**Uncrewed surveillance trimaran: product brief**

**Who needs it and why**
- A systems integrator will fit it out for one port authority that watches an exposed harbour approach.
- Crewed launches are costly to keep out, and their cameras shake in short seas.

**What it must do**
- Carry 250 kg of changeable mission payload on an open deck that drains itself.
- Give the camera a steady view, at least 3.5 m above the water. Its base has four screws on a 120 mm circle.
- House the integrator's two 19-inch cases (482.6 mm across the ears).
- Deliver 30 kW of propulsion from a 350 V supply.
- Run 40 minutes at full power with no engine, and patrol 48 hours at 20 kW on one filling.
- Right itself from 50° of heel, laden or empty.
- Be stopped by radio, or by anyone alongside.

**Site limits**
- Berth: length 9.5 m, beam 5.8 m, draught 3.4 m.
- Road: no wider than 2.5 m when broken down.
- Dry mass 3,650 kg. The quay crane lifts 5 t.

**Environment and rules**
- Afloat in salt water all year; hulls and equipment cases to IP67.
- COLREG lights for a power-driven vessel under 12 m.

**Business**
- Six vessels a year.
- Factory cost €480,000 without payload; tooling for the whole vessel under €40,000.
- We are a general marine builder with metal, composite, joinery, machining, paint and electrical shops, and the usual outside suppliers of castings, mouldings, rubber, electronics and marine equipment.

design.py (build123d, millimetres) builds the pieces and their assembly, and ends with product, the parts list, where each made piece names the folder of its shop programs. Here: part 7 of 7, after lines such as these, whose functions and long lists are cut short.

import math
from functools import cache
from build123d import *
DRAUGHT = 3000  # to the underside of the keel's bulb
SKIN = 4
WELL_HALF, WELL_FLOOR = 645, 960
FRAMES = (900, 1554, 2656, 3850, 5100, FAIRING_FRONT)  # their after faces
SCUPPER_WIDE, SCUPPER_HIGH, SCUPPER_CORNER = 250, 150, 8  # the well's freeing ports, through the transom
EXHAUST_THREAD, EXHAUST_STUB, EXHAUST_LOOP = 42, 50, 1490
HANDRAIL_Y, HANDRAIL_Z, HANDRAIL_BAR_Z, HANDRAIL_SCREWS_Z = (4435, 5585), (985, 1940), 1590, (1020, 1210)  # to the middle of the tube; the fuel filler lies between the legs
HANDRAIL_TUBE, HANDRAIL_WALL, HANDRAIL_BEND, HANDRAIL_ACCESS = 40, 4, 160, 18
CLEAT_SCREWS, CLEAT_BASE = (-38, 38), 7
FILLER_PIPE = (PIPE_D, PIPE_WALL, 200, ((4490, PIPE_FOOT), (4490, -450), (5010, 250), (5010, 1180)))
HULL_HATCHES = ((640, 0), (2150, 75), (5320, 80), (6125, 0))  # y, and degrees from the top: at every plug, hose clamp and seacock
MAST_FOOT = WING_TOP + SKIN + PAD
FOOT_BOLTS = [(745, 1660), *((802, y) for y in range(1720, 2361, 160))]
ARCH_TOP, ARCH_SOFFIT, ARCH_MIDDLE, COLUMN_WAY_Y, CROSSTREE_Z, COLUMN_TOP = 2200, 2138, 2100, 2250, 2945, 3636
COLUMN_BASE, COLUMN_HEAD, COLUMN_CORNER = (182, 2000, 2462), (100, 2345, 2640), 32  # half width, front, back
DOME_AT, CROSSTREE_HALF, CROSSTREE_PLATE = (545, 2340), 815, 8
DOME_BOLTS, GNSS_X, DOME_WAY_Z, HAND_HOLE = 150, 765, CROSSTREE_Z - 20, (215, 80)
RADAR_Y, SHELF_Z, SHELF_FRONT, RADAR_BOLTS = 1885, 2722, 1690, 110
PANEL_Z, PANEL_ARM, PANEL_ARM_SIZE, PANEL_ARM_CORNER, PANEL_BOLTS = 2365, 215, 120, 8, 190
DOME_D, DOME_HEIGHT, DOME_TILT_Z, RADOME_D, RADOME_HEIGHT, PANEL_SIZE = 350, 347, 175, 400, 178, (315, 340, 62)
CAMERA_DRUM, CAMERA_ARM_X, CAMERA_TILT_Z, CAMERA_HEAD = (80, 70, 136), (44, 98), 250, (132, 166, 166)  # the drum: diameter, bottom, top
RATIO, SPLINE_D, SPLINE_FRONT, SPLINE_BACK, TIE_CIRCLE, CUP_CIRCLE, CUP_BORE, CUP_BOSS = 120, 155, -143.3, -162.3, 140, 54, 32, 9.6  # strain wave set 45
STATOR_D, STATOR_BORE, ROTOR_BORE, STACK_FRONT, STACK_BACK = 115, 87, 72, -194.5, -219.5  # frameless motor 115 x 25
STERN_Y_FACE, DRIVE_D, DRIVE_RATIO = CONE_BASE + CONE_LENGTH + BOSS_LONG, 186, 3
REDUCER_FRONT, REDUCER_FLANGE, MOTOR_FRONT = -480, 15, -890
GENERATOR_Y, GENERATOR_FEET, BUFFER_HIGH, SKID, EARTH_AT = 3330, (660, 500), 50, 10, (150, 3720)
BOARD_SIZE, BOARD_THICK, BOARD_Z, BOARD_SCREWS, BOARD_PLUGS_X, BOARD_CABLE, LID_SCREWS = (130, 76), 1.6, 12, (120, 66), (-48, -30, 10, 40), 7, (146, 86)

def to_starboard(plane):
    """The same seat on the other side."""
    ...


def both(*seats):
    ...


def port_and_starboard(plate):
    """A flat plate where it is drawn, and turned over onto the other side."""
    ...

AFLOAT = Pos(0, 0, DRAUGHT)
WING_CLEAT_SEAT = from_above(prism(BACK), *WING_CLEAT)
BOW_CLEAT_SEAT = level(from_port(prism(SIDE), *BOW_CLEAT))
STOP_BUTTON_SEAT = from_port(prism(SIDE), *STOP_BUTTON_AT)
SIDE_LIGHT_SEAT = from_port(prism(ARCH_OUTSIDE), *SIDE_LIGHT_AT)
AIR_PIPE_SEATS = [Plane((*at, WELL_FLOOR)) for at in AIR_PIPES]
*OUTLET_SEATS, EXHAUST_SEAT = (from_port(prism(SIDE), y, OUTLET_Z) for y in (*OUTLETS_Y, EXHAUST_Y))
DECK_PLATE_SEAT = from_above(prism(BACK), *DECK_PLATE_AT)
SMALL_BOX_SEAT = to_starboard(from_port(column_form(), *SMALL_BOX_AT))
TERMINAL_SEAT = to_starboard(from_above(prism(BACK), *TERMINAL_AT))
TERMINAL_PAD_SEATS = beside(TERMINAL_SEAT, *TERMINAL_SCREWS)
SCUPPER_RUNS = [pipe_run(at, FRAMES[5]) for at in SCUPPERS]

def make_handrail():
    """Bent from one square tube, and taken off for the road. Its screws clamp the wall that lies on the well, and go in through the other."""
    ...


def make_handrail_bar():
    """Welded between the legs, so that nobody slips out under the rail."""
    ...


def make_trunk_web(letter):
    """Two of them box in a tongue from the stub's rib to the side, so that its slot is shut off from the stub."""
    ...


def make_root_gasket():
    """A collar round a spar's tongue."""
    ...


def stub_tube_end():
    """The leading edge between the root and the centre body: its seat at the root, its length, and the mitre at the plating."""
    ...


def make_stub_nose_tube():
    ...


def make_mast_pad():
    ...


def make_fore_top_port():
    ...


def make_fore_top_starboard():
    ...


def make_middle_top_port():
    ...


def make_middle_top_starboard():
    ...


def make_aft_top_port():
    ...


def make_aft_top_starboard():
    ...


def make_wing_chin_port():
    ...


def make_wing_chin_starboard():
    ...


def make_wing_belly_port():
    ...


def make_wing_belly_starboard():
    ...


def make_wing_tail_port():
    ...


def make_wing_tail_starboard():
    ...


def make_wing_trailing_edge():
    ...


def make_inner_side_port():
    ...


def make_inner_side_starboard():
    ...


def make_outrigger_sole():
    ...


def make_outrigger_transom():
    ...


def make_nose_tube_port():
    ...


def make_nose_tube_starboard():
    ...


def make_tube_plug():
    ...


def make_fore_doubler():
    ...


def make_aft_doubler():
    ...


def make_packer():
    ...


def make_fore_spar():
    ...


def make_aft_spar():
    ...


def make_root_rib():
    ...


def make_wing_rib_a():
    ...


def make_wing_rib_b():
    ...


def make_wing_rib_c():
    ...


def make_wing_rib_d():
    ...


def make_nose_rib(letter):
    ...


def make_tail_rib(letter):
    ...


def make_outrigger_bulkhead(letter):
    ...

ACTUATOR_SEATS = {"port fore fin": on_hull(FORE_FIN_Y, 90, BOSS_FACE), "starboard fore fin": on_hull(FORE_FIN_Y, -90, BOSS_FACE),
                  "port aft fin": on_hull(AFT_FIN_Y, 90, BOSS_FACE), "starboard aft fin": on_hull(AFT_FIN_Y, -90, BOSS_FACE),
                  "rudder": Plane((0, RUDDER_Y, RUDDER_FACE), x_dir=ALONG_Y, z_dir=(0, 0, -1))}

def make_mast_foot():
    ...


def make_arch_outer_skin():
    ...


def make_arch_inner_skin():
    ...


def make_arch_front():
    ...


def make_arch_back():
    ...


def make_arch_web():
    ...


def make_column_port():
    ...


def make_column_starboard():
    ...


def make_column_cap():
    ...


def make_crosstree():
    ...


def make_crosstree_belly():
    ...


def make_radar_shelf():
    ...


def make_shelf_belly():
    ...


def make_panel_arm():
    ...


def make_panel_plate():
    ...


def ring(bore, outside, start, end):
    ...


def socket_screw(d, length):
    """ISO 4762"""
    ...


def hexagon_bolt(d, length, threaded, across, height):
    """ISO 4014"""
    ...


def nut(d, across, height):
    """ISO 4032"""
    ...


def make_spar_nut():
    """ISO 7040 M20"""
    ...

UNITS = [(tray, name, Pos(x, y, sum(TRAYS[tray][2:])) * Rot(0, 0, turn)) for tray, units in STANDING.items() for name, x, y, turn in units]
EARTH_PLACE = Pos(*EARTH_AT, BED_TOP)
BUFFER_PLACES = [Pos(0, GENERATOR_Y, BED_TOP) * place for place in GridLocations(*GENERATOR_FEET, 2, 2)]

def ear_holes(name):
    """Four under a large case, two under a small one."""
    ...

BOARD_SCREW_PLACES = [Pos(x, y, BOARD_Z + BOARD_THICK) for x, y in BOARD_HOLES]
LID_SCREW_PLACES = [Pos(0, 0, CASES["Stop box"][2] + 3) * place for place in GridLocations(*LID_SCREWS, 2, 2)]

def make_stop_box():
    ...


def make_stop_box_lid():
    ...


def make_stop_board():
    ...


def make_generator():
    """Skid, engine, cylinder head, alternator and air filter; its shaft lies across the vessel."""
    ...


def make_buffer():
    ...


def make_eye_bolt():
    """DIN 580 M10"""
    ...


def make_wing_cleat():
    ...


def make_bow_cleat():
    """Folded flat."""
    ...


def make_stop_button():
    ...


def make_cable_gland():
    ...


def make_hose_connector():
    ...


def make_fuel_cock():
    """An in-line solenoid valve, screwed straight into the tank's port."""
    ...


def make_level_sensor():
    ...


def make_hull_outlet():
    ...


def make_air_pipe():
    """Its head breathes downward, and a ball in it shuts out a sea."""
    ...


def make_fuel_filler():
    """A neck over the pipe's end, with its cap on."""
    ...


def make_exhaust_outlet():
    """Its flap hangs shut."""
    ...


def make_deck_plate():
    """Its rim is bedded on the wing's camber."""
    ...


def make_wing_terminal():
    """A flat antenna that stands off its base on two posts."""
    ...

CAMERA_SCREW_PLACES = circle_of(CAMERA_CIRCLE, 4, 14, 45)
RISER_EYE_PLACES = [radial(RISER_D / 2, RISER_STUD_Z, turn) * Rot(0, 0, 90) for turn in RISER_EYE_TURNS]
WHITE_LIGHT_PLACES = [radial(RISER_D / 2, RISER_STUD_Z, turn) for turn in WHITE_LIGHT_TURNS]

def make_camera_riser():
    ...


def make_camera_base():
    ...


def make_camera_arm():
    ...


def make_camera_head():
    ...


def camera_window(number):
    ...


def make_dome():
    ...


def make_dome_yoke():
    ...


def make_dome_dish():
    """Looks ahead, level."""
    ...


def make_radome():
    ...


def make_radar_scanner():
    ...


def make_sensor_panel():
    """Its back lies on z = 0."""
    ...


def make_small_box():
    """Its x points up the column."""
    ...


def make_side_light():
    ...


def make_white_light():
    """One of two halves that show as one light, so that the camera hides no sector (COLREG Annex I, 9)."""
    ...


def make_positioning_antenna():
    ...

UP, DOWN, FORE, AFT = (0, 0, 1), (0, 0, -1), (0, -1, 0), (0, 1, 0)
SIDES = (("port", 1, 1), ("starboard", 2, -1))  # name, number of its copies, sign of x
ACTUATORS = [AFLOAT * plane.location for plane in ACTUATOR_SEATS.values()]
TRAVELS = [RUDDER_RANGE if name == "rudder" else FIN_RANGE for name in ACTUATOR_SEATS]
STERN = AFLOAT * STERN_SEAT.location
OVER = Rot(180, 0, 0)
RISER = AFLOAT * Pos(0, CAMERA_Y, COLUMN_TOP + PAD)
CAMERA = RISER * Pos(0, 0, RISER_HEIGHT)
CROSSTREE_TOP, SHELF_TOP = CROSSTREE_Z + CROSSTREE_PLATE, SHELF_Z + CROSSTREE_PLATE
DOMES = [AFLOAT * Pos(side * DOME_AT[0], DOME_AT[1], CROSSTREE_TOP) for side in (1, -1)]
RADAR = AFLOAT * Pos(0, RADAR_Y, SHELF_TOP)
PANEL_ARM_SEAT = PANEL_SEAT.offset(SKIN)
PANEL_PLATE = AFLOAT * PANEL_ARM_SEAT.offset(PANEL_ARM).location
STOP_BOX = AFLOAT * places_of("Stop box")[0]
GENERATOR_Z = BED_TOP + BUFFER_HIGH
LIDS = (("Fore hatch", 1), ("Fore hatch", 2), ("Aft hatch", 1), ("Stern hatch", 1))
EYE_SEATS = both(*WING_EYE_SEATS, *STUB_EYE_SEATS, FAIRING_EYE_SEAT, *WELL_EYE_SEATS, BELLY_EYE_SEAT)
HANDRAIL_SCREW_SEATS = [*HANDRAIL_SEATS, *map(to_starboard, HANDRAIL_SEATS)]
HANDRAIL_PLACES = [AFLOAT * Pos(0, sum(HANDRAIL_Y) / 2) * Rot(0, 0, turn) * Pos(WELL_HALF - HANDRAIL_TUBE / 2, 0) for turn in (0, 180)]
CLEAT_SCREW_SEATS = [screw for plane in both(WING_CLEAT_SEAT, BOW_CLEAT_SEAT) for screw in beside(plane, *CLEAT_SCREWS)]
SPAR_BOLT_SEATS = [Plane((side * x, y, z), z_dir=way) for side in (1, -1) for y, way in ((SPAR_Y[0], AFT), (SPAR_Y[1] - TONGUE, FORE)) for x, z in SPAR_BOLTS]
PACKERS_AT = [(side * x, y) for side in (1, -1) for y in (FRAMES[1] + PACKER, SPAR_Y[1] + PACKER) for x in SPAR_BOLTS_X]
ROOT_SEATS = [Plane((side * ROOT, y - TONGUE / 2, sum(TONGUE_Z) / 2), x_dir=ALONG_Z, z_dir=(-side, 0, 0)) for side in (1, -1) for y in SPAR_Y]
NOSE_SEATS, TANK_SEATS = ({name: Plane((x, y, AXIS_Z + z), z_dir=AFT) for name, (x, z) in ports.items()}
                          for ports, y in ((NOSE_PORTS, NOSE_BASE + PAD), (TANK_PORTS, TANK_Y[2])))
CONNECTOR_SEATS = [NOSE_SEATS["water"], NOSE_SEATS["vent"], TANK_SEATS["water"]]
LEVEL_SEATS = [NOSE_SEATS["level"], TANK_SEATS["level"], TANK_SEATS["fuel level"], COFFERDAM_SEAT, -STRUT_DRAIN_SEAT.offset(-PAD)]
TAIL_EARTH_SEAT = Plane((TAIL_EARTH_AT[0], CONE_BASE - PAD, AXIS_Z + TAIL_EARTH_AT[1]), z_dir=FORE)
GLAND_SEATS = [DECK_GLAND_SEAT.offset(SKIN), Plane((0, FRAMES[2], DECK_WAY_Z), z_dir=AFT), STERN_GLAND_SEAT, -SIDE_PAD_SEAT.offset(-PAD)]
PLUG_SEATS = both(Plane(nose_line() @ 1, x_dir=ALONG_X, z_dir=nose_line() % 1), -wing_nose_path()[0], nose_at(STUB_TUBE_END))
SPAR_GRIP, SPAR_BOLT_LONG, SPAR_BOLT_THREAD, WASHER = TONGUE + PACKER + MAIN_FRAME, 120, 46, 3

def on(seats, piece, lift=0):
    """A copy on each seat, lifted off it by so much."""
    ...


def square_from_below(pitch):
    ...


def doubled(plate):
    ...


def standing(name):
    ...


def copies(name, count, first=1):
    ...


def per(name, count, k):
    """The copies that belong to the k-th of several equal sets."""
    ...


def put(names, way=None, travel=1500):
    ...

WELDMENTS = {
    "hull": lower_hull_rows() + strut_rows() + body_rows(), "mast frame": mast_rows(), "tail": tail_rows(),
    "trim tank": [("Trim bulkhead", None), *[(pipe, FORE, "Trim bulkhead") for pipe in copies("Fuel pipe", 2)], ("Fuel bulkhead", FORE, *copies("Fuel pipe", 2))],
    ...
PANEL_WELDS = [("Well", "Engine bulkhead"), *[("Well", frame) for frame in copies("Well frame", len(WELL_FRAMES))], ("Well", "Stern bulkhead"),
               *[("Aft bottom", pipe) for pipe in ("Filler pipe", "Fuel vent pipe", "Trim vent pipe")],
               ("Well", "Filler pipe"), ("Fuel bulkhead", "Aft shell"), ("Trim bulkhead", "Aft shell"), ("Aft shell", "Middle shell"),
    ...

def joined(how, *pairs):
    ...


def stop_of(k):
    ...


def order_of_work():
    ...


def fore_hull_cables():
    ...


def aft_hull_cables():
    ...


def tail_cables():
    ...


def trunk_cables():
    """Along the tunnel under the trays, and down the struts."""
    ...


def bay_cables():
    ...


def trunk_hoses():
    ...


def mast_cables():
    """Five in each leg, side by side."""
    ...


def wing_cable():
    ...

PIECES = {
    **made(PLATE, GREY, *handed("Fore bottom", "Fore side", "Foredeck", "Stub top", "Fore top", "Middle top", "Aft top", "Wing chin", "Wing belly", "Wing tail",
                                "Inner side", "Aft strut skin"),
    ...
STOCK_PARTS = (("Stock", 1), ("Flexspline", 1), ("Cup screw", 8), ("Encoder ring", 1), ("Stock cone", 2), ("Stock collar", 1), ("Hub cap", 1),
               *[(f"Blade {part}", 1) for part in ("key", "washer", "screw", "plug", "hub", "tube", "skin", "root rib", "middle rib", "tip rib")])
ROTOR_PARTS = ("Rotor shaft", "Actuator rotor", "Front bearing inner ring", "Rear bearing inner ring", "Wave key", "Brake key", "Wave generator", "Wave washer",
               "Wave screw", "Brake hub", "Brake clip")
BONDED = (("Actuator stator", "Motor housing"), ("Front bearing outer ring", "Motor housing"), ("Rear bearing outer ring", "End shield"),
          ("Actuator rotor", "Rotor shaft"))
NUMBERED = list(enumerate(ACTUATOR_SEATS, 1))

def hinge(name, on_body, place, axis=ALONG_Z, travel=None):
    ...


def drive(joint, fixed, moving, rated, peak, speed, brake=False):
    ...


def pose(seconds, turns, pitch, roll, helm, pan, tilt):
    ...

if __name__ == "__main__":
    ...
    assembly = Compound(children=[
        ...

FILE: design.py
        *port_and_starboard(make_trunk_web("C")),  # Trunk web C
        *port_and_starboard(make_trunk_web("D")),  # Trunk web D
        *port_and_starboard(make_mast_pad()),  # Mast pad
        *on(both(stub_tube_end()[0]), make_stub_nose_tube()),  # Stub nose tube
        AFLOAT * make_fore_top_port(),  # Fore top port-1
        AFLOAT * make_fore_top_starboard(),  # Fore top starboard-1
        AFLOAT * make_middle_top_port(),  # Middle top port-1
        AFLOAT * make_middle_top_starboard(),  # Middle top starboard-1
        AFLOAT * make_aft_top_port(),  # Aft top port-1
        AFLOAT * make_aft_top_starboard(),  # Aft top starboard-1
        AFLOAT * make_wing_chin_port(),  # Wing chin port-1
        AFLOAT * make_wing_chin_starboard(),  # Wing chin starboard-1
        AFLOAT * make_wing_belly_port(),  # Wing belly port-1
        AFLOAT * make_wing_belly_starboard(),  # Wing belly starboard-1
        AFLOAT * make_wing_tail_port(),  # Wing tail port-1
        AFLOAT * make_wing_tail_starboard(),  # Wing tail starboard-1
        AFLOAT * make_inner_side_port(),  # Inner side port-1
        AFLOAT * make_inner_side_starboard(),  # Inner side starboard-1
        AFLOAT * make_nose_tube_port(),  # Nose tube port-1
        AFLOAT * make_nose_tube_starboard(),  # Nose tube starboard-1
        *port_and_starboard(make_wing_trailing_edge()),  # Wing trailing edge
        *port_and_starboard(make_outrigger_sole()),  # Outrigger sole
        *port_and_starboard(make_outrigger_transom()),  # Outrigger transom
        *port_and_starboard(make_fore_spar()),  # Fore spar
        *port_and_starboard(make_aft_spar()),  # Aft spar
        *doubled(make_fore_doubler()),  # Fore doubler
        *doubled(make_aft_doubler()),  # Aft doubler
        *[AFLOAT * Pos(*at) * make_packer() for at in PACKERS_AT],  # Packer
        *port_and_starboard(make_root_rib()),  # Root rib
        *port_and_starboard(make_wing_rib_a()),  # Wing rib A
        *port_and_starboard(make_wing_rib_b()),  # Wing rib B
        *port_and_starboard(make_wing_rib_c()),  # Wing rib C
        *port_and_starboard(make_wing_rib_d()),  # Wing rib D
        *port_and_starboard(make_nose_rib("A")),  # Nose rib A
        *port_and_starboard(make_nose_rib("B")),  # Nose rib B
        *port_and_starboard(make_nose_rib("C")),  # Nose rib C
        *port_and_starboard(make_tail_rib("A")),  # Tail rib A
        *port_and_starboard(make_tail_rib("B")),  # Tail rib B
        *port_and_starboard(make_tail_rib("C")),  # Tail rib C
        *port_and_starboard(make_outrigger_bulkhead("A")),  # Outrigger bulkhead A
        *port_and_starboard(make_outrigger_bulkhead("B")),  # Outrigger bulkhead B
        *port_and_starboard(make_outrigger_bulkhead("C")),  # Outrigger bulkhead C
        *port_and_starboard(make_outrigger_bulkhead("D")),  # Outrigger bulkhead D
        *port_and_starboard(make_outrigger_bulkhead("E")),  # Outrigger bulkhead E
        *port_and_starboard(make_outrigger_bulkhead("F")),  # Outrigger bulkhead F
        *port_and_starboard(make_outrigger_bulkhead("G")),  # Outrigger bulkhead G
        *port_and_starboard(make_outrigger_bulkhead("H")),  # Outrigger bulkhead H
        *port_and_starboard(make_outrigger_bulkhead("I")),  # Outrigger bulkhead I
        *on(both(DECK_PLATE_SEAT), make_deck_plate(), SKIN),  # Deck plate
        *on(ROOT_SEATS, make_root_gasket()),  # Root gasket
        *on(SPAR_BOLT_SEATS, hexagon_bolt(20, SPAR_BOLT_LONG, SPAR_BOLT_THREAD, 30, 12.5)),  # Spar bolt
        *on(SPAR_BOLT_SEATS, ring(21, 37, 0, WASHER), -SPAR_GRIP - WASHER),  # Spar washer
        *on([-plane for plane in SPAR_BOLT_SEATS], make_spar_nut(), SPAR_GRIP + WASHER),  # Spar nut
        *standing("Battery module"),  # Battery module
        *standing("Inverter"),  # Inverter
        *standing("Cooling set"),  # Cooling set
        *standing("Trim pump"),  # Trim pump
        *standing("Bilge pump"),  # Bilge pump
        *standing("Junction box"),  # Junction box
        *standing("Control box"),  # Control box
        *standing("Power box"),  # Power box
        *standing("Inertial unit"),  # Inertial unit
        *standing("Extinguisher"),  # Extinguisher
        *standing("Contactor box"),  # Contactor box
        *standing("Converter"),  # Converter
        *standing("Backup battery"),  # Backup battery
        *standing("Battery isolator"),  # Battery isolator
        *standing("Servo contactors"),  # Servo contactors
        *standing("Fuel pump"),  # Fuel pump
        *standing("Fuel filter"),  # Fuel filter
        *standing("Strainer"),  # Strainer
        *standing("Battery switch"),  # Battery switch
        *standing("Aerosol extinguisher"),  # Aerosol extinguisher
        *standing("Gas detector"),  # Gas detector
        *standing("Waterlock"),  # Waterlock
        *[AFLOAT * place * hole * socket_screw(8, 16) for _, name, place in UNITS for hole in ear_holes(name)],  # Unit screw
        STOP_BOX * make_stop_box(),  # Stop box-1
        STOP_BOX * make_stop_box_lid(),  # Stop box lid-1
        STOP_BOX * Pos(0, 0, BOARD_Z) * make_stop_board(),  # Stop board-1
        *[STOP_BOX * place * socket_screw(3, 8) for place in BOARD_SCREW_PLACES],  # Board screw
        *[STOP_BOX * place * socket_screw(4, 12) for place in LID_SCREW_PLACES],  # Lid screw
        *[AFLOAT * place * socket_screw(8, 12) for place in (EARTH_PLACE, TAIL_EARTH_SEAT.location)],  # Earth screw
        *[AFLOAT * place * make_buffer() for place in BUFFER_PLACES],  # Buffer
        AFLOAT * Pos(0, GENERATOR_Y, GENERATOR_Z) * make_generator(),  # Generator-1
        *[AFLOAT * place * Pos(0, 0, BUFFER_HIGH + SKID) * socket_screw(12, 25) for place in BUFFER_PLACES],  # Generator screw
        *port_and_starboard(make_mast_foot()),  # Mast foot
        *[AFLOAT * Pos(s * x, y, MAST_FOOT) * socket_screw(12, 35) for s in (1, -1) for x, y in FOOT_BOLTS],  # Mast screw
        AFLOAT * make_arch_outer_skin(),  # Arch outer skin-1
        AFLOAT * make_arch_inner_skin(),  # Arch inner skin-1
        AFLOAT * make_arch_front(),  # Arch front-1
        AFLOAT * make_arch_back(),  # Arch back-1
        AFLOAT * make_column_cap(),  # Column cap-1
        AFLOAT * make_crosstree(),  # Crosstree-1
        AFLOAT * make_radar_shelf(),  # Radar shelf-1
        AFLOAT * make_shelf_belly(),  # Shelf belly-1
        AFLOAT * make_column_port(),  # Column port-1
        AFLOAT * make_column_starboard(),  # Column starboard-1
        AFLOAT * Pos(0, COLUMN_BASE[1], (ARCH_TOP + ARCH_SOFFIT) / 2) * make_arch_web(),  # Arch web-1
        *[AFLOAT * Pos(0, DOME_AT[1]) * Rot(0, 0, turn) * Pos(0, -DOME_AT[1]) * make_crosstree_belly() for turn in (0, 180)],  # Crosstree belly
        AFLOAT * PANEL_ARM_SEAT.location * make_panel_arm(),  # Panel arm-1
        PANEL_PLATE * make_panel_plate(),  # Panel plate-1
        PANEL_PLATE * Pos(0, 0, CROSSTREE_PLATE) * make_sensor_panel(),  # Sensor panel-1
        *[PANEL_PLATE * place * socket_screw(8, 20) for place in square_from_below(PANEL_BOLTS)],  # Panel screw
        RADAR * make_radome(),  # Radome-1
        RADAR * make_radar_scanner(),  # Radar scanner-1
        *[RADAR * Pos(0, 0, -CROSSTREE_PLATE) * place * socket_screw(8, 20) for place in square_from_below(RADAR_BOLTS)],  # Radar screw
        *[dome * make_dome() for dome in DOMES],  # Dome
        *[dome * make_dome_yoke() for dome in DOMES],  # Dome yoke
        *[dome * make_dome_dish() for dome in DOMES],  # Dome dish
        *[dome * Pos(0, 0, -CROSSTREE_PLATE) * place * socket_screw(8, 20) for dome in DOMES for place in square_from_below(DOME_BOLTS)],  # Dome screw
        *[AFLOAT * Pos(s * GNSS_X, DOME_AT[1], CROSSTREE_TOP) * make_positioning_antenna() for s in (1, -1)],  # Positioning antenna
        RISER * make_camera_riser(),  # Camera riser-1
        CAMERA * make_camera_base(),  # Camera base-1
        CAMERA * make_camera_arm(),  # Camera arm-1
        CAMERA * make_camera_head(),  # Camera head-1
        CAMERA * camera_window(1),  # Thermal window-1
        CAMERA * camera_window(2),  # Daylight window-1
        *[CAMERA * place * socket_screw(8, 25) for place in CAMERA_SCREW_PLACES],  # Camera screw
        AFLOAT * SMALL_BOX_SEAT.offset(SKIN).location * make_small_box(),  # Small box-1
        AFLOAT * SIDE_LIGHT_SEAT.offset(SKIN).location * make_side_light(),  # Port light-1
        AFLOAT * to_starboard(SIDE_LIGHT_SEAT).offset(SKIN).location * make_side_light(),  # Starboard light-1
        *[RISER * place * make_white_light() for place in WHITE_LIGHT_PLACES],  # White light
        *[*on(EYE_SEATS, make_eye_bolt(), SKIN), *[RISER * place * make_eye_bolt() for place in RISER_EYE_PLACES]],  # Eye bolt
        *on(both(WING_CLEAT_SEAT), make_wing_cleat(), SKIN),  # Wing cleat
        *on(both(BOW_CLEAT_SEAT), make_bow_cleat(), SKIN),  # Bow cleat
        *on(CLEAT_SCREW_SEATS, socket_screw(12, 30), SKIN + CLEAT_BASE),  # Cleat screw
        *on(both(STOP_BUTTON_SEAT), make_stop_button(), SKIN),  # Stop button
        *on(GLAND_SEATS, make_cable_gland()),  # Cable gland

        *on(CONNECTOR_SEATS, make_hose_connector()),  # Hose connector
        AFLOAT * TANK_SEATS["fuel"].location * make_fuel_cock(),  # Fuel cock-1
        *on(LEVEL_SEATS, make_level_sensor()),  # Level sensor
        *on(OUTLET_SEATS, make_hull_outlet(), SKIN),  # Hull outlet
        *on(AIR_PIPE_SEATS, make_air_pipe()),  # Air pipe
        AFLOAT * EXHAUST_SEAT.offset(SKIN).location * make_exhaust_outlet(),  # Exhaust outlet-1
        AFLOAT * EXHAUST_SEAT.location * OVER * nut(EXHAUST_THREAD, 60, 10),  # Exhaust nut-1
        AFLOAT * Pos(0, *FILLER_PIPE[3][-1]) * make_fuel_filler(),  # Fuel filler-1
        *on(PLUG_SEATS, make_tube_plug()),  # Tube plug
        AFLOAT * TERMINAL_SEAT.offset(SKIN).location * make_wing_terminal(),  # Wing terminal-1
        *on(TERMINAL_PAD_SEATS, socket_screw(10, 50), SKIN + 34),  # Terminal screw
        *[place * make_handrail() for place in HANDRAIL_PLACES],  # Handrail
        *[place * Pos(0, 0, HANDRAIL_BAR_Z) * make_handrail_bar() for place in HANDRAIL_PLACES],  # Handrail bar
        *on(HANDRAIL_SCREW_SEATS, socket_screw(10, 20), SKIN + HANDRAIL_WALL),  # Handrail screw
    ])

    product = {
        "name": "Uncrewed surveillance trimaran",
        "yearly": 6,
        "pieces": PIECES,
        "bodies": {
            "hull": ["Middle shell-1"],
            "propeller": [*put(["Propeller shaft", "Propeller", "Propeller key", "Spinner", "Lock washer", "Spinner screw", "Face seal head", "Coupling",
                                "Coupling screw", "Reducer carrier"])["put"],
                          *copies("Thrust cone", 2), *copies("Shaft key", 2)],
            "propeller motor": ["Drive rotor-1", "Motor key-1", "Reducer sun-1"],
            **{name: [*[copy for part, count in STOCK_PARTS for copy in per(part, count, k)], stop_of(k)] for k, name in NUMBERED},
            **{f"{name} motor": [f"{part}-{k}" for part in ROTOR_PARTS] for k, name in NUMBERED},
            "radar scanner": ["Radar scanner-1"],
            **{f"{side} dome {axis}": [f"Dome {part}-{n}"] for side, n, _ in SIDES for axis, part in (("azimuth", "yoke"), ("elevation", "dish"))},
            "camera pan": ["Camera arm-1"],
            "camera tilt": ["Camera head-1", "Thermal window-1", "Daylight window-1"],
        },
        "joins": [
            # A plate that closes a wing, a strut, a blade or the arch is welded to the webs behind it through slots, which are ground flush and not drawn
            *joined("weld", *PANEL_WELDS, *[(name, other) for rows in WELDMENTS.values() for name, _, *others in rows for other in others]),
            *joined("press", *[(seal, f"Bearing head-{k}") for k, _ in NUMBERED for seal in per("Stock seal", 2, k)],
                    *zip(copies("Lip seal", 2), ("Stern tube", "Bell housing"))),
            *joined("press", *[(part, f"Stock-{k}") for k, _ in NUMBERED for part in (f"Encoder ring-{k}", f"Stock cone-{2 * k - 1}", f"Stock collar-{k}")]),
            *joined("press", *[(f"{part}-{k}", f"Rotor shaft-{k}") for k, _ in NUMBERED for part in ("Front bearing inner ring", "Rear bearing inner ring")]),
            *joined("press", *[(f"Stop pin-{k}", f"Bearing head-{k}") for k, _ in NUMBERED], *[(cone, "Propeller shaft") for cone in copies("Thrust cone", 2)]),
            *joined("press", *[(f"Blade plug-{k}", f"Blade tube-{k}") for k, _ in NUMBERED]),
            *joined("press", ("Water bearing", "Stern tube"), ("Face seal seat", "Stern tube"), ("Face seal head", "Propeller shaft")),
            *joined("press", *zip(("Fore transit", "Aft transit", *copies("Tunnel transit", 2), "Hose transit", "Lead transit", *copies("Leg transit", 2)),
                                  ("Fore conduit", "Aft conduit", *copies("Sleeve", 6)))),
            *joined("snap", *[(f"Brake clip-{k}", f"Rotor shaft-{k}") for k, _ in NUMBERED]),
            *joined("glue", ("House gasket", "Deck"), *[(f"{hatch} gasket-{n}", f"{hatch} ring-{n}") for hatch, n in LIDS],
                    *[(f"Joint gasket-{n}", f"End ring-{n}") for n in (1, 2)],
                    *[(f"Hull hatch gasket-{k}", f"Hatch rib-{2 * k}") for k in range(1, len(HULL_HATCHES) + 1)]),
            *joined("glue", *[("Bulb fill", other) for other in ("Bulb shell", "Keel post", *copies("Ballast", 2), "Middle ballast")]),
            *joined("glue", ("Nose fill", "Nose"), ("Tail fill", "Tail cone"), *[(f"Deck plate-{n}", f"Aft top {side}") for side, n, _ in SIDES],
                    *zip(copies("Strum box", 5), (*copies("End ring", 2), "Fore bottom port", "Fore bottom port", "Aft bottom-2"))),
            *joined("glue", *[(f"{a}-{k}", f"{b}-{k}") for k, _ in NUMBERED for a, b in BONDED]),
        ],
        "joints": [
            hinge("propeller", "hull", STERN, FORE), hinge("propeller motor", "hull", STERN * Pos(0, 0, REDUCER_FRONT - 200), FORE),
            *[hinge(name, "hull", ACTUATORS[k - 1], ACTUATOR_SEATS[name].z_dir, (-TRAVELS[k - 1], TRAVELS[k - 1])) for k, name in NUMBERED],
            *[hinge(f"{name} motor", "hull", ACTUATORS[k - 1] * Pos(0, 0, STACK_FRONT), ACTUATOR_SEATS[name].z_dir) for k, name in NUMBERED],
            hinge("radar scanner", "hull", RADAR * Pos(0, 0, 55)),
            *[hinge(f"{side} dome azimuth", "hull", DOMES[n - 1] * Pos(0, 0, 50)) for side, n, _ in SIDES],
            *[hinge(f"{side} dome elevation", f"{side} dome azimuth", DOMES[n - 1] * Pos(0, 0, DOME_TILT_Z), (-1, 0, 0), (0, 90)) for side, n, _ in SIDES],
            hinge("camera pan", "hull", CAMERA * Pos(0, 0, CAMERA_DRUM[1])),
            hinge("camera tilt", "camera pan", CAMERA * Pos(CAMERA_ARM_X[0], 0, CAMERA_TILT_Z), (-1, 0, 0), (-90, 90)),
        ],
        "couples": [{"follows": "propeller motor", "drive": "propeller", "ratio": DRIVE_RATIO, "between": ["Reducer sun-1", "Reducer carrier-1"], "unit": True},
                    *[{"follows": f"{name} motor", "drive": name, "ratio": -RATIO, "between": [f"Wave generator-{k}", f"Flexspline-{k}"], "unit": True}
                      for k, name in NUMBERED]],
        # The radar, the domes and the camera are sealed units: their own motors, gears and bearings are not drawn
        "drives": [
            drive("propeller", "Drive motor", "Drive rotor", 280, 420, 6000),
            *[drive(name, f"Actuator stator-{k}", f"Actuator rotor-{k}", 335, 600, 30, True) for k, name in NUMBERED],
            drive("radar scanner", "Radome", "Radar scanner", 0.5, 1, 288),
            *[drive(f"{side} dome {axis}", f"{fixed}-{n}", f"{moving}-{n}", 1, 2, 40) for side, n, _ in SIDES
              for axis, fixed, moving in (("azimuth", "Dome", "Dome yoke"), ("elevation", "Dome yoke", "Dome dish"))],
            drive("camera pan", "Camera base", "Camera arm", 5, 10, 60), drive("camera tilt", "Camera arm", "Camera head", 5, 10, 60),
        ],
        "tools": [{"on": "Well-1", "at": [0, (FRAMES[4] + FRAMES[5]) / 2, DRAUGHT + WELL_FLOOR], "payload_kg": 250}],
        "balances": True,  # it floats, and lies in a cradle ashore; light or laden it is stable upright, and it is launched with the aft trim tank full
        # 350 V link, 100 A (orange, screened): six battery modules in series reach the battery switch beside them by 0.35 m of lead a pole. Behind its fuses and contactors
        #   two 35 mm2 leads go up the fore strut to the contactor box, which the generator (57 A, 2 x 16) feeds too. That feeds the converter and, by two 35 mm2 leads
        #   down the aft strut, the inverter. The inverter (150 A) reaches the drive motor by three 50 mm2 leads, and its resolver by a cable.
        #   Both poles float, watched by the insulation monitor. Each of these cases is earthed to the hull by its cable's screen, the generator and the stern drive by a strap too.
        # 24 V bus, 125 A from the converter (2 x 35 mm2), with the backup battery across it, which gives the peaks: to the power box (2 x 50) and the servo contactors (2 x 70).
        #   The battery's plus pole reaches all three only through its isolator (70 mm2), which is turned by hand through the aft hatch.
        #   Servo rail, behind those contactors: 90 A to the fore junction box (2 x 25), 135 A to the aft one (2 x 35), and from a fuse there to each driver (45 A peak, 2 x 6 and CAN).
        #   Each driver has three 6 mm2 leads to its motor, and one each to its Hall sensors, its brake and its encoder.
        #   Power box: control box, stop board, the electronics bay's bilge pump, and one loom with supply and CAN to each junction box. Control box: inertial unit and wing terminal.
        #   Fore junction box: two fin drivers, trim pump with its seacock, level sensor, bilge pump, draught sensor, echo sounder, the cofferdam's sensor,
        #     and supply and CAN of the battery modules and their switch, which reads the gas detector, opens on gas and fires the aerosol.
        #   Middle one: two bilge pumps, two fans with their shutters, which are live from just before the generator starts until it stops, and the CAN of converter, contactor box and generator.
        #     The control box stops the generator if the fans' supply fails, because the shut bay has no other air.
        #   Aft one: two fin drivers, rudder driver, trim pump with its seacock, the sensors of two tanks and the strut, bilge pump, cooling set, draught sensor, inverter's control.
        #   Generator, by the engine lead: fuel pump and fuel cock, which are live only with its fuel valve, and its seacock, which is live only with oil pressure.
        #   Port leg: radar, port dome, camera, port light. Starboard leg: panel, starboard dome, radio stop, starboard light. Each dome feeds a positioning antenna.
        #   Each leg also carries the lead of one half of the all-round white light (0.1 A), which has a fused output of its own: on with the side lights under way, alone at anchor.
        #   The mast's leads end in plugs at the boxes, which pass the slots in its feet one by one.
        # Stop circuit, 24 V 2 A: both buttons, the radio stop and the watchdog lie in each of two channels, and each channel holds in one relay of the stop board.
        #   Their contacts, in series, hold in the contactors of battery switch and contactor box, the servo contactors and the fuel valve; without the servo rail the brakes hold fins and rudder.
        #   A stop stays until the control box gives a reset with every contactor open. Lights, bilge pumps and radios stay on.
        # Hoses (grey): seacock, trim pump, the foot of its tank; seacock, cooling set, seacock; cooling set, inverter, motor and back;
        #   seacock, strainer, the generator's own pump (0.9 m of lift; it stops with the engine), and on with the exhaust through the waterlock and a loop to the port side;
        #   the foot of the fuel tank, fuel cock, pump, filter, generator. The battery room breathes, and blows off, through its own pipe to port.
        #   The fuel tank and the aft trim tank breathe through air pipes over the deck; the nose tank's vent and the five bilge pumps go overboard to port.
        # Clips, hose clamps, and the sleeves that guard cables at the edges without a grommet are not drawn
        "cables": [*fore_hull_cables(), *aft_hull_cables(), *tail_cables(), *trunk_cables(), *bay_cables(), *trunk_hoses(), *mast_cables(), wing_cable()],
        "order": order_of_work(),
        "show": [pose(1.5, 3, 12, 6, 30, 70, 20), pose(2, 7, -12, -6, -30, -50, -25), pose(1.5, 10, 0, 18, 15, 35, 40), pose(1, 12, 0, 0, 0, 0, 0)],
        "spec": {
            "grams": 3650000,
            "volts": 350, "watts": 30000,
            "ip": 67,  # of the hulls and the cases; the generator's bay breathes through the water-trap louvres in the deckhouse, which shut when its engine stops
            "flows": [{"of": "water", "in": list((AFLOAT * plane.offset(-10).location).position),
                       "out": list((AFLOAT * plane.offset(SCUPPER_HIGH - length).location).position), "bore": 120}
                      for plane, length, _ in SCUPPER_RUNS],
            "mates": [["Camera riser-1", "PCD 120"]],
        },
    }
